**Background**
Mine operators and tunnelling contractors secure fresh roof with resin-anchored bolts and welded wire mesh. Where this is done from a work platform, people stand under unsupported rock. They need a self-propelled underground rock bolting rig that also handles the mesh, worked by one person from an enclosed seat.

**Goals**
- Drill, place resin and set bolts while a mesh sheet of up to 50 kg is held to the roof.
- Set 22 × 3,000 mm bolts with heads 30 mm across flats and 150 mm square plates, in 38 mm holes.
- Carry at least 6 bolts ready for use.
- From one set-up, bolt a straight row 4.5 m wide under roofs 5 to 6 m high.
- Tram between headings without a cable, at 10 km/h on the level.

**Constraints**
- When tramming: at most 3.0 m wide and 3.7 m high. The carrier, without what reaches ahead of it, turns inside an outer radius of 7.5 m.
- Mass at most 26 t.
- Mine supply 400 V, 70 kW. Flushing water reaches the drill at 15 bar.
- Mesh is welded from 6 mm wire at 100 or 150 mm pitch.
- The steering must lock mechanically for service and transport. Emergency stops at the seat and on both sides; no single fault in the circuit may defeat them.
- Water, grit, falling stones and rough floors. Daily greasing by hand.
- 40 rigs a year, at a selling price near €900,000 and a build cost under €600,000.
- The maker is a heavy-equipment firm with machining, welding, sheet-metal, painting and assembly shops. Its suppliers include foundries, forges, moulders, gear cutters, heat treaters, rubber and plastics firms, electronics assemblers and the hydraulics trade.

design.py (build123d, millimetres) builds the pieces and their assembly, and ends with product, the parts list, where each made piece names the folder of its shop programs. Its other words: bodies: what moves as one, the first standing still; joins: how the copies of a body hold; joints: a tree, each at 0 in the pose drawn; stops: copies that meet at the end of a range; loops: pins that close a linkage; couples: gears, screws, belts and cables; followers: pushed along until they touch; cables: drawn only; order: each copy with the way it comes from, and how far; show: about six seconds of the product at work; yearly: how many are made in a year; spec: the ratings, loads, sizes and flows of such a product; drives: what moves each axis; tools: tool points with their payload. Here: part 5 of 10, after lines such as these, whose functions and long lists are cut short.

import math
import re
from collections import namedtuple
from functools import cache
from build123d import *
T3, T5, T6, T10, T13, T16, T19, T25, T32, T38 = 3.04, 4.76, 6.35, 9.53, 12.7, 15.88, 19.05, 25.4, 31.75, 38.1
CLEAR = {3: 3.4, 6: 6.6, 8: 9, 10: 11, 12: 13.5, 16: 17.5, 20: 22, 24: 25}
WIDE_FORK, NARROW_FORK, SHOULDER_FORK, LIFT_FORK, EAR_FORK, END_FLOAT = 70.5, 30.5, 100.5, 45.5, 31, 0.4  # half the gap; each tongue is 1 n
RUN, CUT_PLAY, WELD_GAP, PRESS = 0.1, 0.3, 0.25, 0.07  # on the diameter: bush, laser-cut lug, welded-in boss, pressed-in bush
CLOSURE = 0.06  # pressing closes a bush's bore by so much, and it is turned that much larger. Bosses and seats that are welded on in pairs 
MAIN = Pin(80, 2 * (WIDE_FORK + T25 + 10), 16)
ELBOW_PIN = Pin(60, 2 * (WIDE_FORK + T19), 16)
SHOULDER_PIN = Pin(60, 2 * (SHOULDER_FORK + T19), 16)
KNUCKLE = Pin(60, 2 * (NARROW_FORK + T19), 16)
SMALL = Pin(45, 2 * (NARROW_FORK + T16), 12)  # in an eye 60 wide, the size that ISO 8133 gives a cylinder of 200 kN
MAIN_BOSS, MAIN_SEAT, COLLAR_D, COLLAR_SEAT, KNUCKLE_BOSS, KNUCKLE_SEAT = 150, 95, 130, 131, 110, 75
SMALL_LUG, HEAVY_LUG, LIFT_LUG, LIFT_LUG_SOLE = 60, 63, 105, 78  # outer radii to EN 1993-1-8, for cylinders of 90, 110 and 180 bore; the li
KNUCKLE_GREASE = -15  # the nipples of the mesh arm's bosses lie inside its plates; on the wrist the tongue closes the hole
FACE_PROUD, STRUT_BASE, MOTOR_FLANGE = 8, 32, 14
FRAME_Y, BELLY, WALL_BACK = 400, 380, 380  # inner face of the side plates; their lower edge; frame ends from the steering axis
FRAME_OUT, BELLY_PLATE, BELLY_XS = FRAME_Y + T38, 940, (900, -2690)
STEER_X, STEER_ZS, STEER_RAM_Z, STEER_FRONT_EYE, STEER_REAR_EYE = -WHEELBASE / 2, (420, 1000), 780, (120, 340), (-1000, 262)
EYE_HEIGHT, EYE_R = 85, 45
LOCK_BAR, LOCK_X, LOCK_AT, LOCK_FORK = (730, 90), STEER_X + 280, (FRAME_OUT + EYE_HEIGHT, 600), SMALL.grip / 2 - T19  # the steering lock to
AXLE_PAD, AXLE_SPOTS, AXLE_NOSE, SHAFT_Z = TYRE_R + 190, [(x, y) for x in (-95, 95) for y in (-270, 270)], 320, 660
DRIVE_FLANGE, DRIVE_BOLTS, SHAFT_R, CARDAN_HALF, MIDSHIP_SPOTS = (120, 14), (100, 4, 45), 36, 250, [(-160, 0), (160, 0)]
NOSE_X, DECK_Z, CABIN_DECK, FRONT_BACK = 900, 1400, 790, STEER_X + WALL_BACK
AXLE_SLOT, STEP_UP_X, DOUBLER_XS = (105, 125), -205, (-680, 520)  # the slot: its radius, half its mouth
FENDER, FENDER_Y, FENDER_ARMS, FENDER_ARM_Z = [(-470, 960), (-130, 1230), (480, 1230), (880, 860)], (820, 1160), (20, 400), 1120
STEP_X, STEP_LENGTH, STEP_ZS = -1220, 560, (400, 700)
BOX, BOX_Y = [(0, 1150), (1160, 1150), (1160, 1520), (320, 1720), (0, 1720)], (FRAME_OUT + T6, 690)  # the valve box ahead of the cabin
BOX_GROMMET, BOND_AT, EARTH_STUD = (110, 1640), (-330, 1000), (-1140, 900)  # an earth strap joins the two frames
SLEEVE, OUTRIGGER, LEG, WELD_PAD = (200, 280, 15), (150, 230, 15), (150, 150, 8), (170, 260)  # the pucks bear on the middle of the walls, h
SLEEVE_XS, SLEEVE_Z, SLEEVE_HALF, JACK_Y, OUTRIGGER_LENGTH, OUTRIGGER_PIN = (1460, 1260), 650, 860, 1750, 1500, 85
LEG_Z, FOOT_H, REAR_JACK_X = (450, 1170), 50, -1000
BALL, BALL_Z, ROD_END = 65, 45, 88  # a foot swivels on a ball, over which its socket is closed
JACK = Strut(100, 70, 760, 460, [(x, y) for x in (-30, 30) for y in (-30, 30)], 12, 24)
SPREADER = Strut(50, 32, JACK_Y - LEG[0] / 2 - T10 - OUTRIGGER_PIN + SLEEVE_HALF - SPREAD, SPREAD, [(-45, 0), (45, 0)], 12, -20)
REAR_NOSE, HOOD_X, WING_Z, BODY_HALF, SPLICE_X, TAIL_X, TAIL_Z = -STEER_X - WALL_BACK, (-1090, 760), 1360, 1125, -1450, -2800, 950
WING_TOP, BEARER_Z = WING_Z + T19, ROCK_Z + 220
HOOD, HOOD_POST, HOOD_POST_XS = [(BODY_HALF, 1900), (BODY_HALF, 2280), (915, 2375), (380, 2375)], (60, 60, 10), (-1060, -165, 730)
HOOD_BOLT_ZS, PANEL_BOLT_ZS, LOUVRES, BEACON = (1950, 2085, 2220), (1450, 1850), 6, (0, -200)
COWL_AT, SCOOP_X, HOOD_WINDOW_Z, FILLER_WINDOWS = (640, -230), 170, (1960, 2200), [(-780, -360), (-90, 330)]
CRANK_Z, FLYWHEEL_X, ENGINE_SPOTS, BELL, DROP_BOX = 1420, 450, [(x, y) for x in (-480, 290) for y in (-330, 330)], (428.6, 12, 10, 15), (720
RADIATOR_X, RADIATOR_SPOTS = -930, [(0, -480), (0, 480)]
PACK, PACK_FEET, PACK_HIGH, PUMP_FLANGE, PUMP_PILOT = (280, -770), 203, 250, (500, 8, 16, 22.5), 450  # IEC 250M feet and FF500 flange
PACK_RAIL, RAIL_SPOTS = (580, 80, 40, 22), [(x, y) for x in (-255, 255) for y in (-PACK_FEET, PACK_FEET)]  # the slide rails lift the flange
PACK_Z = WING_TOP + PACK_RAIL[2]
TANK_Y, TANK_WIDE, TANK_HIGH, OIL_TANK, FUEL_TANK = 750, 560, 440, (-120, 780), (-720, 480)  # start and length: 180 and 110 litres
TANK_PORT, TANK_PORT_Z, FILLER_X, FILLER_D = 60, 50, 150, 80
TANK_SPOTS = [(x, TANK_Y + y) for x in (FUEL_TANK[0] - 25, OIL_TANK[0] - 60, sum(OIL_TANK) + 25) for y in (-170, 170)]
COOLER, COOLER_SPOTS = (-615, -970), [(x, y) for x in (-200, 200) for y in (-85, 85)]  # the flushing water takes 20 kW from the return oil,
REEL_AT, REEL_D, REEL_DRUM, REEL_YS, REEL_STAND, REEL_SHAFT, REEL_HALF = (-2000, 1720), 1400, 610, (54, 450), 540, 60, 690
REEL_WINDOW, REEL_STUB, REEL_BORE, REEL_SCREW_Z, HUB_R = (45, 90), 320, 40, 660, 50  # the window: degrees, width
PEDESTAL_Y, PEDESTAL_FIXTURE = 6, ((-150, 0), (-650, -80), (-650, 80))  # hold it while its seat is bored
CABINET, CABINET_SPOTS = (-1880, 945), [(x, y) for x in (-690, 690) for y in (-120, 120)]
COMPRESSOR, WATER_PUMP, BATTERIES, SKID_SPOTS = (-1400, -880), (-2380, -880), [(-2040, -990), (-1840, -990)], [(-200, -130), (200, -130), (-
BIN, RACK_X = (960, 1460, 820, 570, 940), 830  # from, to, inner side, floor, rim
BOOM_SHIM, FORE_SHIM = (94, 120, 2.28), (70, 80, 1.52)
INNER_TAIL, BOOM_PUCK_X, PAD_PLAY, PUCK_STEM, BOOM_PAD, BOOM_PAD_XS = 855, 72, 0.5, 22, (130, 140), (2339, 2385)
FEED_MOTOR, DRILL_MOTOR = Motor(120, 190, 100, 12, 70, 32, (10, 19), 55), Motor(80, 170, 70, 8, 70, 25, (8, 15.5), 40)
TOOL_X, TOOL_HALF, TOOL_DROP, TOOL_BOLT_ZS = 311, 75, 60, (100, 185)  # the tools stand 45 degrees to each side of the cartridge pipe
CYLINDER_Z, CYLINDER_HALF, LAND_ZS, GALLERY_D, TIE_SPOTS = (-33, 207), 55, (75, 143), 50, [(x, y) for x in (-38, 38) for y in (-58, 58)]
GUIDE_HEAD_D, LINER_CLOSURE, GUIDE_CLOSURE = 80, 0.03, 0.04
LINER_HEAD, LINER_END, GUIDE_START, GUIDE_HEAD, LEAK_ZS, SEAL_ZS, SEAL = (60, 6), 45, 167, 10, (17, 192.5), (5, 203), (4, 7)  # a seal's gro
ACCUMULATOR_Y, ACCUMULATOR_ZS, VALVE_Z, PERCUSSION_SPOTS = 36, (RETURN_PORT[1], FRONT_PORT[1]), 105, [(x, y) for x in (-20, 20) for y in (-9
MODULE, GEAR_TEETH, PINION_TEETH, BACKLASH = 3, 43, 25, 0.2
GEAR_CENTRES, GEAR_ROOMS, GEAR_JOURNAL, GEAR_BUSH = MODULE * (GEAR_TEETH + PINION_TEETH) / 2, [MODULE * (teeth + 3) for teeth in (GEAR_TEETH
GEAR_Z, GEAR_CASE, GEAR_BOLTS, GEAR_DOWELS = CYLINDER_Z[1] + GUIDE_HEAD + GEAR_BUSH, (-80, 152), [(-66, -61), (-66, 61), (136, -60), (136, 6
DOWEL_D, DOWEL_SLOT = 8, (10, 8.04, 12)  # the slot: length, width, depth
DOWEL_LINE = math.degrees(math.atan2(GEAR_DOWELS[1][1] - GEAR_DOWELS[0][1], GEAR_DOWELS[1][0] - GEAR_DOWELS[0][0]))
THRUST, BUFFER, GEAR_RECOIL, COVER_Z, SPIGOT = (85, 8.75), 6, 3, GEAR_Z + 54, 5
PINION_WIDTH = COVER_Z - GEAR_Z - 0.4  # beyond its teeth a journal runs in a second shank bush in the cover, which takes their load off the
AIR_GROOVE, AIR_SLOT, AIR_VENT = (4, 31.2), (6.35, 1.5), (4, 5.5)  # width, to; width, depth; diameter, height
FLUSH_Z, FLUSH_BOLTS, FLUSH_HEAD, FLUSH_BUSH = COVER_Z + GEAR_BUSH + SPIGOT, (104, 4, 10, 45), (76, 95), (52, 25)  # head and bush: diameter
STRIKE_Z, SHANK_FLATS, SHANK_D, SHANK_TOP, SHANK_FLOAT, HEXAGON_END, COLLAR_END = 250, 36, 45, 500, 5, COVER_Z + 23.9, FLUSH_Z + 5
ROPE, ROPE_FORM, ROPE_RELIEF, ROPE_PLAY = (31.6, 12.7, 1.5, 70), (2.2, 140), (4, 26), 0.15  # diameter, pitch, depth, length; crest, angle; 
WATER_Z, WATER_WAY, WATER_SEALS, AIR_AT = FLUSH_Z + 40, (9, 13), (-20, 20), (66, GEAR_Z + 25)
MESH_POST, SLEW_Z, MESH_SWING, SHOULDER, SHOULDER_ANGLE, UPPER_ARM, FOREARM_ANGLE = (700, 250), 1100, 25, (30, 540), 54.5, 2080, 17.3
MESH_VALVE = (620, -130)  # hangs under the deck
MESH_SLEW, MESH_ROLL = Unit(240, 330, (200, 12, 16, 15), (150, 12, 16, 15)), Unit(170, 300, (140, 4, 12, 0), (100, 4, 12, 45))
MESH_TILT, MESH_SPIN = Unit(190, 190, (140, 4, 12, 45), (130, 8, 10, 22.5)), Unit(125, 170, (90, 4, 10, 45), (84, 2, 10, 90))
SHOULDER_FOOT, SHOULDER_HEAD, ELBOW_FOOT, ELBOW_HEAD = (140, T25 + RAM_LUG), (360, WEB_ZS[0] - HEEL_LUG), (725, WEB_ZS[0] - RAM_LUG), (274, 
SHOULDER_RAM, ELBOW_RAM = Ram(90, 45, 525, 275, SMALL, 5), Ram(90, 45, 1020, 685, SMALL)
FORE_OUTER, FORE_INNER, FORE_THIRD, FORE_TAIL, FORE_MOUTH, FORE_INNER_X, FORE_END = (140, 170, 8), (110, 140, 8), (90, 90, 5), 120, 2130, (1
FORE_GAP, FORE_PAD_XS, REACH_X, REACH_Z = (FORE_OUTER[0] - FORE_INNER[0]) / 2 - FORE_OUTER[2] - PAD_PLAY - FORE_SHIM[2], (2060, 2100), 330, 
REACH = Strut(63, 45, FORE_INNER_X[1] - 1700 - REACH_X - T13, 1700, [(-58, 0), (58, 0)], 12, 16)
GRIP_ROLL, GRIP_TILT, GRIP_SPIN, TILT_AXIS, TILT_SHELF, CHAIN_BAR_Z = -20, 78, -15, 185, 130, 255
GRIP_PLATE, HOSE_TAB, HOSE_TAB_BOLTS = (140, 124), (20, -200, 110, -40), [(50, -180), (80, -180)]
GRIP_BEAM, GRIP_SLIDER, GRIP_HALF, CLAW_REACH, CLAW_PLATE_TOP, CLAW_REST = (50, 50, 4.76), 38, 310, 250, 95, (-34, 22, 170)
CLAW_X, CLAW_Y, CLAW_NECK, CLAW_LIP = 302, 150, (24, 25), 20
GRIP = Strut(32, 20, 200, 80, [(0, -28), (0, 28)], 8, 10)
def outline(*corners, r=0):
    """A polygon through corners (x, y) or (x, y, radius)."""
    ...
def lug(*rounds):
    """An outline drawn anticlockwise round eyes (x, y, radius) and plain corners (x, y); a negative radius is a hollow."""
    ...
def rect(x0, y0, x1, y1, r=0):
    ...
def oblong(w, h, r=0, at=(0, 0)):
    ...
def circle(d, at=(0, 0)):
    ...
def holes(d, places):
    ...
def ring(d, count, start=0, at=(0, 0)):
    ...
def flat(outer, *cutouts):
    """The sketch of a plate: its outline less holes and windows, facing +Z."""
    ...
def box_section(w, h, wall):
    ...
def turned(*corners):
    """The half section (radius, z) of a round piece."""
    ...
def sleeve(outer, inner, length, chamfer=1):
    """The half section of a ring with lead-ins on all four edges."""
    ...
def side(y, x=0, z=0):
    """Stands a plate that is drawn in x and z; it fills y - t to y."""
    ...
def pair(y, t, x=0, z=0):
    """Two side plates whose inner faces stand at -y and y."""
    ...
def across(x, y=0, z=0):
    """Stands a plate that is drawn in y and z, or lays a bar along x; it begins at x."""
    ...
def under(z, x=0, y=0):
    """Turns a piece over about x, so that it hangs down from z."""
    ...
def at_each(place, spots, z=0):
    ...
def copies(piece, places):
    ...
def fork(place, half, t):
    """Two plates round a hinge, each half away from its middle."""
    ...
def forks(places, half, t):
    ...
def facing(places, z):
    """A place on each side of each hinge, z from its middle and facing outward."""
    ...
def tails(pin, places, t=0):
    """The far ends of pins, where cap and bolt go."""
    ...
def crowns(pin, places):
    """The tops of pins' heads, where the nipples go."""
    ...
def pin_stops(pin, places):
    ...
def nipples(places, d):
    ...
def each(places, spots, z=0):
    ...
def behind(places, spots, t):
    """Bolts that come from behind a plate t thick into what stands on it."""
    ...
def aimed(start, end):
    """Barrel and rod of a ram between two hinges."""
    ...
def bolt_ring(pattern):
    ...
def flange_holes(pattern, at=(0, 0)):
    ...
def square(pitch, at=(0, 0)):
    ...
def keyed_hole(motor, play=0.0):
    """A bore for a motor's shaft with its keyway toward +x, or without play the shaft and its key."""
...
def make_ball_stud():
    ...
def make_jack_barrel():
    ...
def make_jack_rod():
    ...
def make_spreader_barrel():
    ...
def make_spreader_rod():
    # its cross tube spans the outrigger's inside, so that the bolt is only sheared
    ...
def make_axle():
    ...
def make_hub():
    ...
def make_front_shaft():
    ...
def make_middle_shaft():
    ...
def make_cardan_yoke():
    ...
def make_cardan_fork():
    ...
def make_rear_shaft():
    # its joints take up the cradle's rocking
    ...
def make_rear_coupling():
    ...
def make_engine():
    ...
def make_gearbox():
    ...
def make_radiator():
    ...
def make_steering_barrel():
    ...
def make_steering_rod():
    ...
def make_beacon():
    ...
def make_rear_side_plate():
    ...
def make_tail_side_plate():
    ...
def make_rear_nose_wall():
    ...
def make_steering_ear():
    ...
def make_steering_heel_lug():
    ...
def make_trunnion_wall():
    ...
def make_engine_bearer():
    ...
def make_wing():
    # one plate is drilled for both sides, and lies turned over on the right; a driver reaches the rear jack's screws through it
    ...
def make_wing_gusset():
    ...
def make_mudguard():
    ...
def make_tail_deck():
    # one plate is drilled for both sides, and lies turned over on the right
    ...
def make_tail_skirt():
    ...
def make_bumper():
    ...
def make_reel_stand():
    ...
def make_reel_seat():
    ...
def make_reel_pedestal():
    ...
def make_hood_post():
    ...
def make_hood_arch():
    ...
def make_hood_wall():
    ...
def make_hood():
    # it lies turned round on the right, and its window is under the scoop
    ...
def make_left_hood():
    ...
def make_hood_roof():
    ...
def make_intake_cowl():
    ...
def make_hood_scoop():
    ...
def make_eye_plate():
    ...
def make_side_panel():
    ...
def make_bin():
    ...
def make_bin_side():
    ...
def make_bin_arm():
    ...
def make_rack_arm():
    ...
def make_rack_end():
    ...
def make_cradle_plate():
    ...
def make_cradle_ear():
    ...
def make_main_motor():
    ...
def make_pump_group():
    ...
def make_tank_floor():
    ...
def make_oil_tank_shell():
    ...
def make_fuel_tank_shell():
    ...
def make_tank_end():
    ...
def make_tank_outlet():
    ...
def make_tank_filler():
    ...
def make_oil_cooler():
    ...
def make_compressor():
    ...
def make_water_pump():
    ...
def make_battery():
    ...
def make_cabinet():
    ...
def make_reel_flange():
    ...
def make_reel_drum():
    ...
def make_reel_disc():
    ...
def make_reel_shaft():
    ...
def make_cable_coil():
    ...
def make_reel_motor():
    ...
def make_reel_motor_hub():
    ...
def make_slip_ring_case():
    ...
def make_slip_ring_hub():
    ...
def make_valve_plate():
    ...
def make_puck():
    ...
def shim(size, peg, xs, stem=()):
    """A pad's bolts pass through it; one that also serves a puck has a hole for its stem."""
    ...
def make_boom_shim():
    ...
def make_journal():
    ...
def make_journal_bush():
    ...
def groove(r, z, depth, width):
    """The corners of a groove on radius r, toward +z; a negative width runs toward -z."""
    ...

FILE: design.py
@cache
def make_gear_case():
    back, outer = UNDERSIDE.offset(-CYLINDER_Z[1]), Plane(origin=(AIR_AT[0], TOOL_HALF, AIR_AT[1]), z_dir=(0, 1, 0))
    with BuildPart() as part:
        block(*GEAR_CASE, -TOOL_HALF, TOOL_HALF, CYLINDER_Z[1], COVER_Z)
        drill(XY.offset(COVER_Z), GEAR_ROOMS[0], [(0, 0)], COVER_Z - GEAR_Z)
        drill(XY.offset(COVER_Z), GEAR_ROOMS[1], [(GEAR_CENTRES, 0)], COVER_Z - GEAR_Z)
        drill(XY, GEAR_JOURNAL[0], [(0, 0)])
        drill(XY, DRILL_MOTOR.pilot, [(GEAR_CENTRES, 0)])
        drill(back, GUIDE_HEAD_D, [(0, 0)], GUIDE_HEAD)
        blind_taps(XY.offset(COVER_Z), 12, GEAR_BOLTS, 24)
        drill(XY.offset(COVER_Z), DOWEL_D, GEAR_DOWELS, 10)
        blind_taps(back, 12, TIE_SPOTS, 24)
        blind_taps(back, DRILL_MOTOR.m, square(DRILL_MOTOR.pitch, (GEAR_CENTRES, 0)), 14)
        # the inlet for oily air
        blind_taps(outer, 16, [(0, 0)], 14)
        drill(outer, 7, [(0, 0)], TOOL_HALF)
    return part.part


def make_gear_cover():
    with BuildPart() as part:
        block(*GEAR_CASE, -TOOL_HALF, TOOL_HALF, COVER_Z, FLUSH_Z)
        drill(XY, GEAR_JOURNAL[0], [(0, 0)])
        drill(UNDERSIDE.offset(-COVER_Z), FLUSH_BUSH[0], [(GEAR_CENTRES, 0)], FLUSH_BUSH[1])
        drill(XY, CLEAR[12], GEAR_BOLTS)
        drill(XY, DOWEL_D, GEAR_DOWELS[:1])
        with BuildSketch(XY.offset(COVER_Z)) as slot, Locations(GEAR_DOWELS[1]):
            SlotOverall(*DOWEL_SLOT[:2], rotation=DOWEL_LINE)
        extrude(slot.sketch, DOWEL_SLOT[2], mode=Mode.SUBTRACT)
        blind_taps(XY.offset(FLUSH_Z), FLUSH_BOLTS[2], bolt_ring(FLUSH_BOLTS), 16)
    return part.part


def gear_bush_section():
    return sleeve(GEAR_JOURNAL[0] + 0.05, GEAR_JOURNAL[1] + RUN, GEAR_BUSH, 0.5)


@cache
def make_gear_bush():
    with BuildPart() as part:
        revolve(gear_bush_section(), Axis.Z)
        block(0, AIR_GROOVE[1], -AIR_GROOVE[0] / 2, AIR_GROOVE[0] / 2, 0, GEAR_BUSH, mode=Mode.SUBTRACT)
    return part.part


@cache
def make_thrust_bearing():
    with BuildPart() as part:
        extrude(flat(circle(THRUST[0]), circle(GEAR_JOURNAL[1] + 2 * RUN)), THRUST[1])
    return part.part


@cache
def make_chuck_buffer():
    with BuildPart() as part:
        extrude(flat(circle(THRUST[0]), circle(GEAR_JOURNAL[1] + 1)), BUFFER)
    return part.part


def chuck_gear_section(tip):
    r, bore, hub, low, high = GEAR_JOURNAL[1] / 2, SHANK_FLATS / 2 - 0.5, THRUST[0] / 2, GEAR_Z + BUFFER + THRUST[1] + 0.1, COVER_Z - 0.2
    back, front = GEAR_Z - GEAR_BUSH + GEAR_RECOIL, HEXAGON_END - 0.1
    return turned((22, back), (r - 1, back), (r, back + 1), (r, low), (hub, low), (hub, low + 3), (tip, low + 3), (tip, high - 3), (hub, high - 3), (hub, high), (r, high), (r, front - 1), (r - 1, front),
                  (bore, front), (bore, STRIKE_Z - 2), (22, STRIKE_Z - 6))


def pinion_section(tip):
    r, bore, end = SHANK_D / 2, (DRILL_MOTOR.shaft + RUN) / 2, PINION_WIDTH + FLUSH_BUSH[1] - 1
    return turned((bore + 1, 0), (tip, 0), (tip, PINION_WIDTH), (r, PINION_WIDTH), (r, end - 1), (r - 1, end), (bore, end), (bore, 1))


def shank_section():
    r, core, floor = SHANK_FLATS / 2 / math.cos(math.radians(30)), ROPE[0] / 2 - ROPE[2], SHANK_TOP - ROPE[3]
    return turned((0, STRIKE_Z), (r, STRIKE_Z), (r, HEXAGON_END), (28, HEXAGON_END), (28, COLLAR_END), (SHANK_D / 2, COLLAR_END), (SHANK_D / 2, SHANK_TOP - 4), (SHANK_D / 2 - 1.5, SHANK_TOP),
                  (core, SHANK_TOP), *groove(core, floor + sum(ROPE_RELIEF) / 2, ROPE[2] + 0.5, ROPE_RELIEF[0] - ROPE_RELIEF[1]), (core, floor), (0, floor))


def rope_turns(crest, root, top, turns):
    """Turns of the rope thread's wave between two radii, downward from a crest at this height."""
    pitch, half = ROPE[1], ROPE_FORM[0] / 2
    foot = half + abs(crest - root) * math.tan(math.radians(ROPE_FORM[1] / 2))
    with BuildPart(mode=Mode.PRIVATE) as wave:
        sweep(turned((crest, -half), (crest, half), (root, foot), (root, -foot)), Helix(pitch, pitch, crest, lefthand=True), is_frenet=True)
    return [Pos(0, 0, top - k * pitch) * wave.part for k in range(1, turns + 1)]


def make_chuck_gear():
    with BuildPart() as part:
        revolve(chuck_gear_section(MODULE * (GEAR_TEETH + 2) / 2 + 1), Axis.Z)
        extrude(flat(gear_outline(GEAR_TEETH)), 500, mode=Mode.INTERSECT)
        extrude(flat(hexagon(SHANK_FLATS + 0.2)), 500, mode=Mode.SUBTRACT)
        extrude(XY.offset(HEXAGON_END - 0.1) * flat(oblong(GEAR_JOURNAL[0], AIR_SLOT[0])), -AIR_SLOT[1], mode=Mode.SUBTRACT)
    return part.part


def make_drill_pinion():
    with BuildPart() as part:
        revolve(pinion_section(MODULE * (PINION_TEETH + 2) / 2 + 1), Axis.Z)
        extrude(flat(gear_outline(PINION_TEETH), keyed_hole(DRILL_MOTOR, RUN)), 500, mode=Mode.INTERSECT)
    return part.part


def make_drill_shank():
    with BuildPart() as part:
        revolve(shank_section(), Axis.Z)
        for wave in rope_turns(ROPE[0] / 2, ROPE[0] / 2 - ROPE[2] - 0.2, SHANK_TOP + ROPE[1], 5):
            add(wave, mode=Mode.SUBTRACT)
        extrude(XY.offset(STRIKE_Z) * flat(circle(60), hexagon(SHANK_FLATS)), HEXAGON_END - STRIKE_Z, mode=Mode.SUBTRACT)
        # water goes from the flushing head into the hollow steel
        drill(XZ, WATER_WAY[0], [(0, WATER_Z)])
        drill(XY.offset(SHANK_TOP), WATER_WAY[1], [(0, 0)], SHANK_TOP - WATER_Z + WATER_WAY[0])
    return part.part


@cache
def make_flushing_head():
    (d, long), bore, collar, spigot, water = FLUSH_HEAD, (SHANK_D + 0.5) / 2, 29, (GEAR_JOURNAL[0] - 0.05) / 2, WATER_Z - FLUSH_Z
    flange, shoulder, seat = FLUSH_BOLTS[0] / 2 + 12, COLLAR_END + SHANK_FLOAT + 0.1 - FLUSH_Z, FLUSH_BUSH[0] / 2
    front, rear = (groove(bore, water + z, SHANK_D / 2 + SEAL[0] - bore, -SEAL[1]) for z in WATER_SEALS[::-1])
    with BuildPart() as part:
        revolve(turned((collar, 1 - SPIGOT), (spigot - 1, 1 - SPIGOT), (spigot, 2 - SPIGOT), (spigot, 0), (flange - 1, 0), (flange, 1), (flange, 11), (flange - 1, 12), (d / 2, 12), (d / 2, long - 4), (d / 2 - 4, long),
                       (seat, long), (seat, long - FLUSH_BUSH[1]), (bore, long - FLUSH_BUSH[1]), *front, *groove(bore, water, 3, -22), *rear, (bore, shoulder), (collar, shoulder)), Axis.Z)
        drill(XY.offset(12), CLEAR[FLUSH_BOLTS[2]], bolt_ring(FLUSH_BOLTS), 12)
        drill(XZ.offset(-d / 2), 16, [(0, water)], -20)
        drill(YZ, AIR_VENT[0], [(0, AIR_VENT[1])])
    return part.part


@cache
def make_shank_bush():
    with BuildPart() as part:
        revolve(sleeve(FLUSH_BUSH[0] + 0.05, SHANK_D + RUN, FLUSH_BUSH[1], 0.5), Axis.Z)
    return part.part


def make_drill_motor():
    return motor_case(DRILL_MOTOR)


def make_drill_motor_shaft():
    return motor_shaft(DRILL_MOTOR)


def make_accumulator():
    with BuildPart() as part:
        revolve(Plane.XZ * flat(outline((0, -16), (10, -16), (10, 0), (38, 0), (38, 62, 30), (0, 62))), Axis.Z)
    return part.part


def make_shuttle_valve():
    with BuildPart() as part:
        extrude(flat(oblong(70, 200, 6), holes(CLEAR[8], PERCUSSION_SPOTS)), 14)
        block(-35, 35, -76, 76, 0, 45, 6)
    return part.part

def make_drill_steel():
    with BuildPart() as part:
        crest, thread = ROPE[0] / 2 - ROPE_PLAY, ROPE[3] - ROPE_RELIEF[0] - 2
        revolve(turned((0, 0), (crest, 0), (crest, -thread), (crest - ROPE[2] - 0.5, -thread - 1), (crest - ROPE[2] - 0.5, -ROPE[3]), (0, -ROPE[3])), Axis.Z)
        for wave in rope_turns(crest - ROPE[2], crest + 0.2, 1.5 * ROPE[1], 7):
            add(wave, mode=Mode.SUBTRACT)
        extrude(flat(hexagon(25)), STEEL_LENGTH - 60)
        revolve(turned((0, STEEL_LENGTH - 70), (16, STEEL_LENGTH - 70), (19, STEEL_LENGTH - 8), (12, STEEL_LENGTH), (0, STEEL_LENGTH)), Axis.Z)
        drill(XY, 7, [(0, 0)])
    return part.part


# ---------------------------------------------------------------- mesh arm


def make_mesh_post_base():
    with BuildPart() as part:
        extrude(flat(rect(-235, -135, 265, 135, 20), flange_holes(MESH_SLEW.out)), T25)
    return part.part


def make_mesh_post_cheek():
    with BuildPart() as part:
        extrude(flat(lug((*SHOULDER, 95), (-220, T25), (250, T25)), circle(SHOULDER_PIN.d + CUT_PLAY, SHOULDER), circle(70, SHOULDER_FOOT)), T19)
    return part.part


def make_mesh_post_web():
    with BuildPart() as part:
        extrude(flat(rect(-SHOULDER_FORK, T25, SHOULDER_FORK, 330), oblong(110, 150, 40, (0, 180))), T13)
    return part.part


def make_upper_arm_side():
    with BuildPart() as part:
        extrude(flat(lug((0, 0, 92), (338, -204, 78), (540, -175, -40), (760, -130, 40), (1720, -75, -50), (UPPER_ARM, 0, 118), (1860, 120, 50), (840, 120, -30)), circle(KNUCKLE_BOSS + WELD_GAP),
                     circle(ELBOW_PIN.d + CUT_PLAY, (UPPER_ARM, 0)), holes(70, (SHOULDER_HEAD, ELBOW_FOOT))), T19)
    return part.part


def make_upper_arm_belly():
    with BuildPart() as part:
        extrude(flat(rect(150, -WIDE_FORK, 1580, WIDE_FORK)), T19)
    return part.part


def make_upper_arm_back():
    with BuildPart() as part:
        extrude(flat(rect(150, -WIDE_FORK, 1830, WIDE_FORK)), T10)
    return part.part


@cache
def make_knuckle_boss():
    with BuildPart() as part:
        revolve(Pos(0, 0, 0.5 - NARROW_FORK) * sleeve(KNUCKLE_BOSS, KNUCKLE_SEAT, 2 * NARROW_FORK - 1), Axis.Z)
        grease_way(KNUCKLE_BOSS, (0, KNUCKLE_GREASE))
    return part.part


@cache
def make_knuckle_bush():
    outer, inner = (KNUCKLE_SEAT + PRESS) / 2, (KNUCKLE.d + RUN + CLOSURE) / 2
    with BuildPart() as part:
        revolve(turned((inner + 1, -30), (outer - 1, -30), (outer, -29), *groove(outer, KNUCKLE_GREASE, -1.5, 6), (outer, 29), (outer - 1, 30), (inner + 1, 30), (inner, 29), (inner, -29)), Axis.Z)
        drill(XZ, 4, [(0, KNUCKLE_GREASE)])
    return part.part


def make_forearm_outer_tube():
    with BuildPart() as part:
        start = FORE_TAIL + T13
        extrude(box_section(*FORE_OUTER), FORE_MOUTH - start)
        for plane in (XZ, YZ):
            drill(plane, 8, [(0, x - start) for x in FORE_PAD_XS])
    return part.part


def make_tie_plate():
    with BuildPart() as part:
        extrude(flat(oblong(*FORE_OUTER[:2], 2 * FORE_OUTER[2])), T13)
    return part.part


def make_forearm_ear():
    with BuildPart() as part:
        belly = -FORE_OUTER[1] / 2
        extrude(flat(lug((0, 0, 85), (*ELBOW_HEAD, SMALL_LUG), (REACH_X, -185), (REACH_X, belly), (FORE_TAIL, belly), (FORE_TAIL, -belly)), circle(KNUCKLE_BOSS + WELD_GAP), circle(SMALL.d + CUT_PLAY, ELBOW_HEAD)), T16)
    return part.part


def make_reach_bracket():
    with BuildPart() as part:
        extrude(flat(rect(-80, -45, 80, -FORE_OUTER[1] / 2 - REACH_Z, 8), holes(CLEAR[REACH.m], REACH.spots)), T13)
    return part.part


def make_forearm_collar():
    with BuildPart() as part:
        w, h = FORE_OUTER[0] / 2 + 16, FORE_OUTER[1] / 2 + 16
        extrude(flat(saddle(0.6 * REACH.bore + 0.5, 180, 0, (50, REACH_Z), (w, -h), (w, h), (-w, h), (-w, -h), (-50, REACH_Z), at=(0, REACH_Z)), oblong(FORE_OUTER[0] + WELD_GAP, FORE_OUTER[1] + WELD_GAP, 2 * FORE_OUTER[2])), T13)
    return part.part


def make_forearm_inner_tube():
    with BuildPart() as part:
        extrude(box_section(*FORE_INNER), FORE_INNER_X[1] - FORE_INNER_X[0])
        for plane in (XZ, YZ):
            drill(plane, PUCK_STEM, [(0, 45)])
    return part.part


def make_forearm_puck():
    # each is faced to suit the measured tubes, to leave 0.5, and is renewed when worn
    with BuildPart() as part:
        revolve(puck_section(85, FORE_GAP + FORE_SHIM[2], 6), Axis.Z)
    return part.part


def make_forearm_pad():
    # the tips of two bolts keep it in its place
    with BuildPart() as part:
        extrude(flat(oblong(85, 80, 6), holes(8 + RUN, [(x - sum(FORE_PAD_XS) / 2, 0) for x in FORE_PAD_XS])), FORE_GAP)
    return part.part


@cache
def make_forearm_shim():
    return shim(FORE_SHIM, 8, FORE_PAD_XS)


def make_forearm_end_plate():
    with BuildPart() as part:
        extrude(flat(outline((-60, 75), (-60, -75), (-36, REACH_Z - 32), (36, REACH_Z - 32), (60, -75), (60, 75), r=10), circle(CLEAR[REACH.end], (0, REACH_Z))), T25)
    return part.part


def make_forearm_third_tube():
    with BuildPart() as part:
        extrude(box_section(*FORE_THIRD), FORE_END - FORE_INNER_X[1] - T25 - T13)
    return part.part


@cache
def make_forearm_flange():
    with BuildPart() as part:
        extrude(flat(circle(MESH_ROLL.d + 6), flange_holes(MESH_ROLL.base)), T13)
    return part.part


def make_chain_bar():
    with BuildPart() as part:
        low, high, foot = CHAIN_BAR_Z - 35, CHAIN_BAR_Z + 35, FORE_THIRD[1] / 2
        extrude(flat(outline((2790, low), (4280, low), (4450, foot), (4560, foot), (4560, 110), (4340, high), (2790, high), r=8), holes(26, [(x, CHAIN_BAR_Z) for x in range(2840, 4300, 110)] + [(4400, 175), (4480, 110)])), T6)
    return part.part


def make_wrist_face_plate():
    with BuildPart() as part:
        extrude(flat(lug((0, 0, 76), (MESH_TILT.length / 2 + T13, -70), (MESH_TILT.length / 2 + T13, 70)), flange_holes(MESH_ROLL.out)), T13)
    return part.part


def make_wrist_side_plate():
    with BuildPart() as part:
        extrude(flat(lug((TILT_AXIS, 0, 98), (T13, 70), (T13, -70)), flange_holes(MESH_TILT.base, (TILT_AXIS, 0))), T13)
        extrude(flat(rect(*HOSE_TAB, 8), holes(8, HOSE_TAB_BOLTS)), T13)
    return part.part


def make_tilt_arm():
    with BuildPart() as part:
        extrude(flat(lug((0, 0, 92), (TILT_SHELF + T13, -68), (TILT_SHELF + T13, 68)), flange_holes(MESH_TILT.out), circle(60)), T13)
    return part.part


def make_tilt_shelf():
    with BuildPart() as part:
        extrude(flat(lug((0, 0, 68), (-MESH_TILT.length / 2 - FACE_PROUD, 68), (-MESH_TILT.length / 2 - FACE_PROUD, -68)), flange_holes(MESH_SPIN.base)), T13)
    return part.part


def make_gripper_beam():
    with BuildPart() as part:
        extrude(box_section(*GRIP_BEAM), 2 * GRIP_HALF - GRIP.stroke - 10)
    return part.part


def make_gripper_lug():
    with BuildPart() as part:
        extrude(flat(rect(-40, GRIP_BEAM[1] / 2, 40, 88, 6), holes(CLEAR[GRIP.m], [(y, 62) for _, y in GRIP.spots])), T10)
    return part.part


def make_gripper_slider():
    with BuildPart() as part:
        extrude(box_section(GRIP_SLIDER, GRIP_SLIDER, 4), 330)
    return part.part


@cache
def make_claw_plate():
    with BuildPart() as part:
        extrude(flat(outline((-40, -35), (40, -35), (CLAW_REACH, 60), (CLAW_REACH, CLAW_PLATE_TOP), (-CLAW_REACH, CLAW_PLATE_TOP), (-CLAW_REACH, 60), r=6), circle(CLEAR[GRIP.end], (0, 62))), T13)
    return part.part


@cache
def make_claw_rest():
    # the mesh lies on it
    with BuildPart() as part:
        extrude(flat(rect(CLAW_REST[0], 0, *CLAW_REST[1:], 10)), T13)
    return part.part


@cache
def make_claw():
    # its point finds an opening, and its lip closes over the wire
    wide, high = CLAW_NECK
    with BuildPart() as part:
        extrude(flat(outline((-wide, 0), (0, 0), (0, high, 3), (CLAW_LIP, high, 2), (CLAW_LIP, high + 12, 4), (-6, high + 40, 4), (-wide, high + 16, 6))), T13)
    return part.part


def make_mesh_slew():
    return unit_case(MESH_SLEW)


def make_mesh_slew_shaft():
    return unit_shaft(MESH_SLEW)


def make_shoulder_barrel():
    return ram_barrel(SHOULDER_RAM, hand=-1)


def make_shoulder_rod():
    return ram_rod(SHOULDER_RAM)


def make_elbow_barrel():
    return ram_barrel(ELBOW_RAM, hand=-1)


def make_elbow_rod():
    return ram_rod(ELBOW_RAM)


def make_reach_barrel():
    return strut_barrel(REACH)


def make_reach_rod():
    return strut_rod(REACH)


def make_grip_roll_actuator():
    return unit_case(MESH_ROLL)


def make_grip_roll_shaft():
    return unit_shaft(MESH_ROLL)


def make_grip_tilt_actuator():
    return unit_case(MESH_TILT)


def make_grip_tilt_shaft():
    return unit_shaft(MESH_TILT)


def make_spin_motor():
    return unit_case(MESH_SPIN)


def make_spin_shaft():
    return unit_shaft(MESH_SPIN)


def make_grip_barrel():
    return strut_barrel(GRIP)


def make_grip_rod():
    return strut_rod(GRIP)


if __name__ == "__main__":
    assembly = Compound(children=[
        # front frame
        Pos(0, 0, AXLE_PAD) * make_axle_plate(),  # Axle plate
        *copies(make_front_side_plate(), pair(FRAME_Y, T38)),  # Front side plate
        *copies(make_nose_doubler(), [*pair(FRAME_Y - T32, T32), *pair(FRAME_OUT, T32)]),  # Nose doubler
        across(FRONT_BACK) * make_hinge_wall(),  # Hinge wall
        across(NOSE_X) * make_nose_wall(),  # Nose wall
        across(STEP_UP_X) * make_bulkhead(),  # Bulkhead
        Pos(0, 0, SLEW_Z - T25) * make_slew_shelf(),  # Slew shelf
        Pos(0, 0, CABIN_DECK - T32) * make_cabin_deck(),  # Cabin deck
        Pos(0, 0, DECK_Z) * make_mesh_deck(),  # Mesh deck
        under(DECK_Z, *MESH_VALVE) * make_valve_plate(),  # Valve plate
        *copies(make_belly_plate(), [Pos(x, 0, BELLY - T38) for x in (FRONT_BACK + T38 + BELLY_PLATE / 2, BELLY_XS[0])]),  # Belly plate
        *copies(make_steering_lug(), forks(STEER_PINS, WIDE_FORK, T25)),  # Steering lug
        *copies(make_main_collar(), facing(STEER_PINS, WIDE_FORK)),  # Main collar
        *copies(make_steering_yoke(), fork(Pos(STEER_X, 0, STEER_RAM_Z), NARROW_FORK, T19)),  # Steering yoke
        *copies(make_swing_lug(), forks(SWING_PINS, WIDE_FORK, T25)),  # Swing lug
        *copies(make_main_collar(), facing(SWING_PINS, WIDE_FORK)),  # Main collar
        *copies(make_swing_ram_lug(), fork(SWING_RAM_HEEL, NARROW_FORK, T19)),  # Swing ram lug
        *copies(make_eye_plate(), forks([p * Pos(0, -EYE_HEIGHT, 0) for p in LOCK_PINS[:2]], LOCK_FORK, T19)),  # Eye plate
        *copies(make_pin_stop(), pin_stops(SMALL, LOCK_HEADS)),  # Pin stop
        *copies(make_outrigger_sleeve(), OUTRIGGERS[::-1]),  # Outrigger sleeve
        *copies(make_sleeve_end(), [o * Pos(0, 0, -SLEEVE_HALF - T19) for o in OUTRIGGERS]),  # Sleeve end
        *copies(make_sleeve_collar(), [o * Pos(0, 0, SLEEVE_HALF) for o in OUTRIGGERS]),  # Sleeve collar
        *copies(make_lamp_guard(), [p * Pos(0, 0, -T5) for p in JACK_LAMPS]),  # Lamp guard
        across(SLEEVE_XS[0] + SLEEVE[0] / 2, 140 - SLEEVE_HALF, SLEEVE_Z) * Rot(0, 0, 90) * make_weld_pad(),  # Weld pad
        *copies(make_fender_arm(), [Pos(x, 0, FENDER_ARM_Z) * Rot(0, 0, turn) * side(-FRAME_OUT) for x in FENDER_ARMS for turn in (0, 180)]),  # Fender arm
        *copies(make_fender_wall(), pair(FENDER_Y[0], T6)),  # Fender wall
        *copies(make_fender(), [side(-FENDER_Y[0]), side(FENDER_Y[1])]),  # Fender
        CHOCK_AT * make_wheel_chock(),  # Wheel chock
        CHOCK_AT * make_chock_strap(),  # Chock strap
        *copies(make_step_side(), [across(x) * Rot(0, 180, 0) for x in (STEP_X, STEP_X + STEP_LENGTH + T10)]),  # Step side
        *copies(make_step_tread(), [across(STEP_X, y, z) for y, z in zip((-1150, -1080), STEP_ZS)]),  # Step tread
        side(-900, STEP_X, STEP_ZS[0] + 10) * make_step_riser(),  # Step riser
        side(-FRAME_OUT) * make_valve_box_back(),  # Valve box back
        side(-BOX_Y[0]) * make_valve_box_shell(),  # Valve box shell
        side(-BOX_Y[1]) * make_valve_box_rim(),  # Valve box rim
        Pos(SHOOTER_POST) * Pos(0, 0, WING_TOP + 8 - HOOD[1][1]) * Rot(0, 0, 180) * make_hood_post(),  # Hood post
        SHOOTER_FLANGE * make_forearm_flange(),  # Forearm flange
        SHOOTER_FLANGE * under(-T13) * Rot(0, 0, 45) * make_fender_arm(),  # Fender arm
        SHOOTER_FLANGE * under(0) * make_forearm_flange(),  # Forearm flange
        SHOOTER * make_shooter_tube(),  # Shooter tube
        SHOOTER * Pos(0, 0, -80) * make_shooter_collar(),  # Shooter collar
        # front axle
        AXLES[0] * make_axle(),  # Axle
        *copies(make_hub(), HUBS[:2]),  # Hub
        *copies(make_bolt(24, 70), at_each(WORLD, AXLE_SPOTS, AXLE_PAD + T32)),  # Bolt M24x70
        Rot(0, 0, 180) * across(AXLE_NOSE, 0, SHAFT_Z) * make_front_shaft(),  # Front shaft
        *copies(make_bolt(10, 25), at_each(Rot(0, 0, 180) * across(AXLE_NOSE, 0, SHAFT_Z), ring(*DRIVE_BOLTS), 14)),  # Bolt M10x25
        *copies(make_bolt(12, 30), at_each(MIDSHIPS[0], MIDSHIP_SPOTS, 16)),  # Bolt M12x30
        # rear frame
        REAR * across(REAR_NOSE - T38) * make_rear_nose_wall(),  # Rear nose wall
        *copies(make_rear_side_plate(), [REAR * p for p in pair(FRAME_Y, T38)]),  # Rear side plate
        *copies(make_tail_side_plate(), [REAR * p for p in pair(FRAME_Y, T38)]),  # Tail side plate
        *copies(make_belly_plate(), [Pos(BELLY_XS[1], 0, BELLY - T38), TAIL_BELLY]),  # Belly plate
        *copies(make_trunnion_wall(), forks(TRUNNIONS, WIDE_FORK, T25)),  # Trunnion wall
        *copies(make_main_collar(), facing(TRUNNIONS, WIDE_FORK)),  # Main collar
        REAR * across(HOOD_X[0], 0, WING_Z - DECK_Z) * make_bulkhead(),  # Bulkhead
        *copies(make_engine_bearer(), [REAR * Pos(0, 0, BEARER_Z), REAR * under(BEARER_Z + T19)]),  # Engine bearer
        *copies(make_steering_ear(), forks(STEER_PINS, EAR_FORK, T19)),  # Steering ear
        *copies(make_main_boss(), STEER_PINS),  # Main boss
        *copies(make_steering_heel_lug(), fork(STEER_HEELS[0] * Rot(180, 0, 0), NARROW_FORK, T19) + fork(STEER_HEELS[1], NARROW_FORK, T19)),  # Steering heel lug
        *copies(make_eye_plate(), fork(LOCK_PINS[2] * Pos(0, -EYE_HEIGHT, 0), LOCK_FORK, T19)),  # Eye plate
        *copies(make_wing_gusset(), [REAR * p for x in (HOOD_X[1] - T13, -700) for p in (across(x), across(x + T13) * Rot(0, 180, 0))]),  # Wing gusset
        REAR * under(WING_TOP) * make_wing(),  # Wing
        REAR * Pos(0, 0, WING_Z) * make_wing(),  # Wing
        *copies(make_mudguard(), [REAR * across(HOOD_X[1]), REAR * across(HOOD_X[1] + T6) * Rot(0, 180, 0)]),  # Mudguard
        REAR * under(TAIL_Z) * make_tail_deck(),  # Tail deck
        REAR * Pos(0, 0, TAIL_Z - T25) * make_tail_deck(),  # Tail deck
        REAR * side(0, TAIL_X + 100, TAIL_Z - T25 - 100) * make_bumper(),  # Bumper
        *copies(make_tail_skirt(), [REAR * p for p in pair(BODY_HALF, T19)]),  # Tail skirt
        *copies(make_lamp_guard(), [p * Pos(0, 0, -T5) * Rot(0, 0, 180) for p in TAIL_LAMPS[::-1]]),  # Lamp guard
        *copies(make_reel_stand(), [REAR * side(s * (REEL_STAND - 20) + T19 / 2, REEL_AT[0], TAIL_Z) for s in SIDES]),  # Reel stand
        *copies(make_reel_seat(), [REEL_SEATS[0] * under(0), REEL_SEATS[1] * Pos(0, 0, -T19)]),  # Reel seat
        *copies(make_reel_pedestal(), facing([REEL * Rot(0, 0, 90)], PEDESTAL_Y)),  # Reel pedestal
        *copies(make_journal_bush(), facing([REEL], PEDESTAL_Y)),  # Journal bush
        *copies(make_hood_post(), [REAR * Pos(x, s * (BODY_HALF - HOOD_POST[1] / 2), WING_TOP) * Rot(0, 0, 90 + 90 * s) for s in SIDES for x in HOOD_POST_XS]),  # Hood post
        *copies(make_bin_arm(), [REAR * side(-FRAME_OUT, x, BIN[3] - 50) for x in (BIN[0] + 70, REAR_NOSE - 60)]),  # Bin arm
        REAR * side(-BIN[2] - T5) * make_bin(),  # Bin
        *copies(make_bin_side(), [REAR * side(y) for y in (-BIN[2], T5 - BODY_HALF)]),  # Bin side
        REAR * side(-FRAME_OUT, RACK_X, 520) * make_rack_arm(),  # Rack arm
        REAR * side(-1480, RACK_X) * make_rack_end(),  # Rack end
        *copies(make_jack_leg(), [leg * Pos(0, 0, LEG_Z[0]) for leg in LEGS[2:]]),  # Jack leg
        *copies(make_jack_cap(), [leg * Pos(0, 0, LEG_Z[1]) for leg in LEGS[2:]]),  # Jack cap
        *copies(make_jack_guide(), [leg * Pos(0, 0, LEG_Z[0] - T38) for leg in LEGS[2:]]),  # Jack guide
        *copies(make_main_bush(), facing(STEER_PINS, 10)),  # Main bush
        *copies(make_grease_nipple(), nipples(STEER_PINS, MAIN_BOSS)),  # Grease nipple
        REAR * Pos(0, 0, AXLE_PAD) * make_cradle_plate(),  # Cradle plate
        *copies(make_cradle_ear(), forks(TRUNNIONS, EAR_FORK, T19)),  # Cradle ear
        *copies(make_main_boss(), [p * Rot(0, 0, 90) for p in TRUNNIONS]),  # Main boss
        *copies(make_main_bush(), facing(TRUNNIONS, 10)),  # Main bush
        *copies(make_grease_nipple(), nipples([p * Rot(0, 0, 90) for p in TRUNNIONS], MAIN_BOSS)),  # Grease nipple
        AXLES[1] * make_axle(),  # Axle
        *copies(make_hub(), HUBS[2:]),  # Hub
        *copies(make_bolt(24, 70), at_each(REAR, AXLE_SPOTS, AXLE_PAD + T32)),  # Bolt M24x70
        REAR * across(AXLE_NOSE, 0, SHAFT_Z) * make_rear_shaft(),  # Rear shaft

        REAR * Rot(0, 0, 180) * across(30 - DROP_BOX[0], 0, SHAFT_Z) * make_rear_coupling(),  # Rear coupling
        *copies(make_bolt(10, 25), at_each(REAR * across(AXLE_NOSE, 0, SHAFT_Z), ring(*DRIVE_BOLTS), 14)),  # Bolt M10x25
        *copies(make_main_pin(), TRUNNIONS),  # Main pin
        *copies(make_pin_stop(), pin_stops(MAIN, TRUNNIONS)),  # Pin stop
        *copies(make_pin_cap(), tails(MAIN, TRUNNIONS)),  # Pin cap
        *copies(make_bolt(16, 40), tails(MAIN, TRUNNIONS, T10)),  # Bolt M16x40
        JACK_TOPS[2] * make_jack_barrel(),  # Jack barrel
        LEGS[2] * under(ROD_END) * make_jack_rod(),  # Jack rod
        JACK_TOPS[3] * make_jack_barrel(),  # Jack barrel
        LEGS[3] * under(ROD_END) * make_jack_rod(),  # Jack rod
        *copies(make_cap_screw(12, 45), behind(JACK_TOPS[2:], JACK.spots, T25)),  # Screw M12x45
        *copies(make_jack_foot(), LEGS[2:]),  # Jack foot
        *copies(make_ball_stud(), LEGS[2:]),  # Ball stud
        aimed(STEER_HEELS[0], STEER_EYES[0])[0] * make_steering_barrel(),  # Steering barrel
        aimed(STEER_HEELS[0], STEER_EYES[0])[1] * make_steering_rod(),  # Steering rod
        aimed(STEER_HEELS[1], STEER_EYES[1])[0] * make_steering_barrel(),  # Steering barrel
        aimed(STEER_HEELS[1], STEER_EYES[1])[1] * make_steering_rod(),  # Steering rod
        *copies(make_knuckle_pin(), STEER_HEELS),  # Knuckle pin
        *copies(make_pin_stop(), pin_stops(KNUCKLE, STEER_HEELS)),  # Pin stop
        *copies(make_grease_nipple(), crowns(KNUCKLE, STEER_HEELS)),  # Grease nipple
        *copies(make_pin_cap(), tails(KNUCKLE, STEER_HEELS)),  # Pin cap
        *copies(make_bolt(16, 40), tails(KNUCKLE, STEER_HEELS, T10)),  # Bolt M16x40
        REAR * Pos(0, 0, BEARER_Z + T19) * make_engine(),  # Engine
        REAR * Pos(FLYWHEEL_X, 0, CRANK_Z) * make_gearbox(),  # Gearbox
        *copies(make_bolt(10, 25), at_each(REAR * across(FLYWHEEL_X, 0, CRANK_Z), bolt_ring(BELL), 12)),  # Bolt M10x25
        *copies(make_cap_screw(16, 50), at_each(REAR, ENGINE_SPOTS, BEARER_Z + T19 + 30)),  # Screw M16x50
        REAR * across(DROP_BOX[1] + 30, 0, SHAFT_Z) * make_middle_shaft(),  # Middle shaft
        *copies(make_bolt(10, 25), at_each(REAR * across(DROP_BOX[1] + 30, 0, SHAFT_Z), ring(*DRIVE_BOLTS), 14)),  # Bolt M10x25
        *copies(make_bolt(12, 30), at_each(MIDSHIPS[1], MIDSHIP_SPOTS, 16)),  # Bolt M12x30
        *copies(make_bolt(10, 25), at_each(REAR * Rot(0, 0, 180) * across(30 - DROP_BOX[0], 0, SHAFT_Z), ring(*DRIVE_BOLTS), 14)),  # Bolt M10x25
        REAR * Pos(RADIATOR_X, 0, WING_TOP) * make_radiator(),  # Radiator
        *copies(make_bolt(12, 30), at_each(REAR * Pos(RADIATOR_X, 0, WING_TOP), RADIATOR_SPOTS, 12)),  # Bolt M12x30
        REAR * Pos(*PACK, PACK_Z) * make_main_motor(),  # Main motor
        REAR * Pos(*PACK, PACK_Z + PACK_HIGH) * Rot(0, 0, 180) * across(370) * make_pump_group(),  # Pump group
        *copies(make_bolt(16, 40), at_each(REAR * Pos(*PACK, PACK_Z + PACK_HIGH) * Rot(0, 0, 180) * across(370), bolt_ring(PUMP_FLANGE), 20)),  # Bolt M16x40
        *copies(make_bolt(16, 40), at_each(REAR * Pos(*PACK, WING_TOP), RAIL_SPOTS, PACK_RAIL[3])),  # Bolt M16x40
        REAR * Pos(0, 0, WING_TOP) * make_tank_floor(),  # Tank floor
        TANKS[0] * Pos(0, 0, T6) * make_oil_tank_shell(),  # Oil tank shell
        TANK_ENDS[0] * make_tank_end(),  # Tank end
        TANK_ENDS[1] * make_tank_end(),  # Tank end
        TANKS[0] * Pos(FILLER_X, 0, T6 + TANK_HIGH) * make_tank_filler(),  # Tank filler
        TANKS[1] * Pos(0, 0, T6) * make_fuel_tank_shell(),  # Fuel tank shell
        TANK_ENDS[3] * make_tank_end(),  # Tank end
        TANK_ENDS[2] * make_tank_end(),  # Tank end
        *copies(make_tank_outlet(), TANK_OUTLETS),  # Tank outlet
        TANKS[1] * Pos(FILLER_X, 0, T6 + TANK_HIGH) * make_tank_filler(),  # Tank filler
        *copies(make_bolt(12, 30), at_each(REAR, TANK_SPOTS, WING_TOP + T6)),  # Bolt M12x30
        REAR * Pos(*COOLER, WING_TOP) * make_oil_cooler(),  # Oil cooler
        *copies(make_bolt(12, 30), at_each(REAR * Pos(*COOLER, WING_TOP), COOLER_SPOTS, 12)),  # Bolt M12x30
        REAR * Pos(*COMPRESSOR, TAIL_Z) * make_compressor(),  # Compressor
        REAR * Pos(*WATER_PUMP, TAIL_Z) * make_water_pump(),  # Water pump
        *copies(make_bolt(12, 30), each([REAR * Pos(*at, TAIL_Z) for at in (COMPRESSOR, WATER_PUMP)], SKID_SPOTS, 12)),  # Bolt M12x30
        *copies(make_battery(), at_each(REAR, BATTERIES, TAIL_Z)),  # Battery
        *copies(make_bolt(8, 16), each(at_each(REAR, BATTERIES, TAIL_Z), [(0, -115), (0, 115)], 6)),  # Bolt M8x16
        *copies(make_reel_shaft(), facing([REEL], REEL_STUB)),  # Reel shaft
        *copies(make_reel_disc(), facing([REEL], REEL_STUB + 10)),  # Reel disc
        *copies(make_reel_flange(), [p for y in REEL_YS for p in facing([REEL], y)]),  # Reel flange
        *copies(make_reel_drum(), facing([REEL], REEL_YS[0] + T6)),  # Reel drum
        *copies(make_journal(), [p * under(0) for p in facing([REEL], REEL_YS[0])]),  # Journal
        REEL * under(-REEL_YS[0] - T6) * make_cable_coil(),  # Cable coil
        REEL_SEATS[0] * Rot(0, 0, 180) * make_reel_motor(),  # Reel motor
        REEL_SEATS[0] * Rot(0, 0, 180) * make_reel_motor_hub(),  # Reel motor hub
        REEL_SEATS[1] * make_slip_ring_case(),  # Slip ring case
        REEL_SEATS[1] * make_slip_ring_hub(),  # Slip ring hub
        *copies(make_bolt(12, 30), [REEL * Rot(0, 0, turn) * across(HUB_R, 0, s * REEL_SCREW_Z) for s in SIDES for turn in (0, 180)]),  # Bolt M12x30
        *copies(make_bolt(16, 40), each([REEL_SEATS[0] * Rot(0, 0, 180), REEL_SEATS[1]], [(-105, 30), (105, 30)], 20)),  # Bolt M16x40
        REAR * Pos(*CABINET, TAIL_Z) * make_cabinet(),  # Cabinet
        *copies(make_bolt(16, 40), at_each(REAR * Pos(*CABINET, TAIL_Z), CABINET_SPOTS, 12)),  # Bolt M16x40
        REAR * Pos(*EARTH_STUD, TAIL_Z) * make_bolt(8, 16),  # Bolt M8x16
        *copies(make_lamp(), TAIL_LAMPS),  # Lamp
        *copies(make_lamp_lens(), TAIL_LAMPS),  # Lamp lens
        *copies(make_bolt(10, 25), behind(TAIL_LAMPS, [(0, 0)], T5)),  # Bolt M10x25
        # the frames are pinned together
        *copies(make_main_pin(), STEER_PINS),  # Main pin
        *copies(make_pin_stop(), pin_stops(MAIN, STEER_PINS)),  # Pin stop
        *copies(make_pin_cap(), tails(MAIN, STEER_PINS)),  # Pin cap
        *copies(make_bolt(16, 40), tails(MAIN, STEER_PINS, T10)),  # Bolt M16x40
        *copies(make_knuckle_pin(), STEER_EYES),  # Knuckle pin
        *copies(make_pin_stop(), pin_stops(KNUCKLE, STEER_EYES)),  # Pin stop
        *copies(make_grease_nipple(), crowns(KNUCKLE, STEER_EYES)),  # Grease nipple
        *copies(make_pin_cap(), tails(KNUCKLE, STEER_EYES)),  # Pin cap
        *copies(make_bolt(16, 40), tails(KNUCKLE, STEER_EYES, T10)),  # Bolt M16x40
        CARDAN[0] * make_cardan_yoke(),  # Cardan yoke
        CARDAN[1] * make_cardan_fork(),  # Cardan fork
        *copies(make_bolt(10, 25), each(CARDAN, ring(*DRIVE_BOLTS), DRIVE_FLANGE[1])),  # Bolt M10x25
        LOCK_PINS[0] * Pos(0, 0, -LOCK_FORK) * make_lock_bar(),  # Lock bar
        *copies(make_small_pin(), LOCK_HEADS),  # Small pin
        *copies(make_small_cap(), tails(SMALL, LOCK_HEADS)),  # Small cap
        *copies(make_bolt(12, 30), tails(SMALL, LOCK_HEADS, T10)),  # Bolt M12x30
        # hood and side panels
        REAR * Pos(0, 0, HOOD[2][1]) * make_hood_roof(),  # Hood roof
        HOOD_SIDES[0] * make_left_hood(),  # Left hood
        HOOD_SIDES[1] * make_hood(),  # Hood
        *copies(make_hood_arch(), [REAR * across(x - T13 / 2) for x in HOOD_POST_XS[::2]]),  # Hood arch
        REAR * across(HOOD_POST_XS[2] + T13 / 2) * make_hood_wall(),  # Hood wall
        REAR * Pos(*COWL_AT, HOOD[2][1] + T5) * make_intake_cowl(),  # Intake cowl
        *copies(make_eye_plate(), [REAR * across(HOOD_X[0] + 40, s * 850, HOOD[2][1] + T5) for s in SIDES]),  # Eye plate
        REAR * Pos(SCOOP_X, -BODY_HALF - T5, 1905) * Rot(0, 0, 180) * make_hood_scoop(),  # Hood scoop
        REAR * Pos(*BEACON, HOOD[2][1] + T5) * make_beacon(),  # Beacon
        *copies(make_bolt(10, 25), behind([REAR * Pos(*BEACON, HOOD[2][1] + T5)], [(0, 0)], T5)),  # Bolt M10x25
        *copies(make_bolt(10, 25), [h * Rot(0, 0, 180) * side(-BODY_HALF - T5, -x, z) for h in HOOD_SIDES for x in HOOD_POST_XS for z in HOOD_BOLT_ZS]),  # Bolt M10x25
        REAR * side(-BODY_HALF) * make_side_panel(),  # Side panel
        STOP_BUTTONS[0] * make_stop_button(),  # Stop button
        *copies(make_bolt(8, 16), behind(STOP_BUTTONS[:1], [(-25, 0), (25, 0)], T5)),  # Bolt M8x16
        REAR * side(BODY_HALF + T5) * make_side_panel(),  # Side panel
        STOP_BUTTONS[1] * make_stop_button(),  # Stop button
        *copies(make_bolt(8, 16), behind(STOP_BUTTONS[1:2], [(-25, 0), (25, 0)], T5)),  # Bolt M8x16
        *copies(make_bolt(10, 25), [h * Rot(0, 0, 180) * side(-BODY_HALF - T5, -x, z) for h in HOOD_SIDES for x in HOOD_POST_XS for z in PANEL_BOLT_ZS]),  # Bolt M10x25
        # right outrigger and jack
        OUTRIGGER_ENDS[0] * make_outrigger(),  # Outrigger
        OUTRIGGER_ENDS[0] * make_weld_pad(),  # Weld pad
        *copies(make_doubler(), fork(SPREADER_PINS[0], OUTRIGGER[0] / 2, T6)),  # Doubler
        *copies(make_boom_shim(), outrigger_pucks(OUTRIGGER_ENDS[0])),  # Boom shim
        *copies(make_puck(), raised(outrigger_pucks(OUTRIGGER_ENDS[0]), BOOM_SHIM[2])),  # Puck
        LEGS[0] * Pos(0, 0, LEG_Z[0]) * make_jack_leg(),  # Jack leg
        LEGS[0] * Pos(0, 0, LEG_Z[1]) * make_jack_cap(),  # Jack cap
        LEGS[0] * Pos(0, 0, LEG_Z[0] - T38) * make_jack_guide(),  # Jack guide
        JACK_TOPS[0] * make_jack_barrel(),  # Jack barrel
        LEGS[0] * under(ROD_END) * make_jack_rod(),  # Jack rod
        *copies(make_cap_screw(12, 45), behind([JACK_TOPS[0]], JACK.spots, T25)),  # Screw M12x45
        LEGS[0] * make_jack_foot(),  # Jack foot
        LEGS[0] * make_ball_stud(),  # Ball stud
        SPREADERS[0] * make_spreader_barrel(),  # Spreader barrel
        SPREADERS[0] * Pos(0, 0, SPREADER.closed + SPREADER.stroke) * make_spreader_rod(),  # Spreader rod
        SPREADER_PINS[0] * Pos(0, 0, OUTRIGGER[0] / 2 + T6) * make_bolt(20, 200),  # Bolt M20x200
        SPREADER_PINS[0] * under(-OUTRIGGER[0] / 2 - T6) * make_nut(20),  # Nut M20
        # left outrigger and jack
        OUTRIGGER_ENDS[1] * make_outrigger(),  # Outrigger
        OUTRIGGER_ENDS[1] * make_weld_pad(),  # Weld pad
        *copies(make_doubler(), fork(SPREADER_PINS[1], OUTRIGGER[0] / 2, T6)),  # Doubler
        *copies(make_boom_shim(), outrigger_pucks(OUTRIGGER_ENDS[1])),  # Boom shim
        *copies(make_puck(), raised(outrigger_pucks(OUTRIGGER_ENDS[1]), BOOM_SHIM[2])),  # Puck
        LEGS[1] * Pos(0, 0, LEG_Z[0]) * make_jack_leg(),  # Jack leg
        LEGS[1] * Pos(0, 0, LEG_Z[1]) * make_jack_cap(),  # Jack cap
        LEGS[1] * Pos(0, 0, LEG_Z[0] - T38) * make_jack_guide(),  # Jack guide
        JACK_TOPS[1] * make_jack_barrel(),  # Jack barrel
        LEGS[1] * under(ROD_END) * make_jack_rod(),  # Jack rod
        *copies(make_cap_screw(12, 45), behind([JACK_TOPS[1]], JACK.spots, T25)),  # Screw M12x45
        LEGS[1] * make_jack_foot(),  # Jack foot
        LEGS[1] * make_ball_stud(),  # Ball stud
        SPREADERS[1] * make_spreader_barrel(),  # Spreader barrel
        SPREADERS[1] * Pos(0, 0, SPREADER.closed + SPREADER.stroke) * make_spreader_rod(),  # Spreader rod
        SPREADER_PINS[1] * Pos(0, 0, OUTRIGGER[0] / 2 + T6) * make_bolt(20, 200),  # Bolt M20x200
        SPREADER_PINS[1] * under(-OUTRIGGER[0] / 2 - T6) * make_nut(20),  # Nut M20
        *copies(make_cap_screw(12, 45), behind(SPREADERS, SPREADER.spots, T19)),  # Screw M12x45
        *copies(make_lamp(), JACK_LAMPS),  # Lamp
        *copies(make_lamp_lens(), JACK_LAMPS),  # Lamp lens
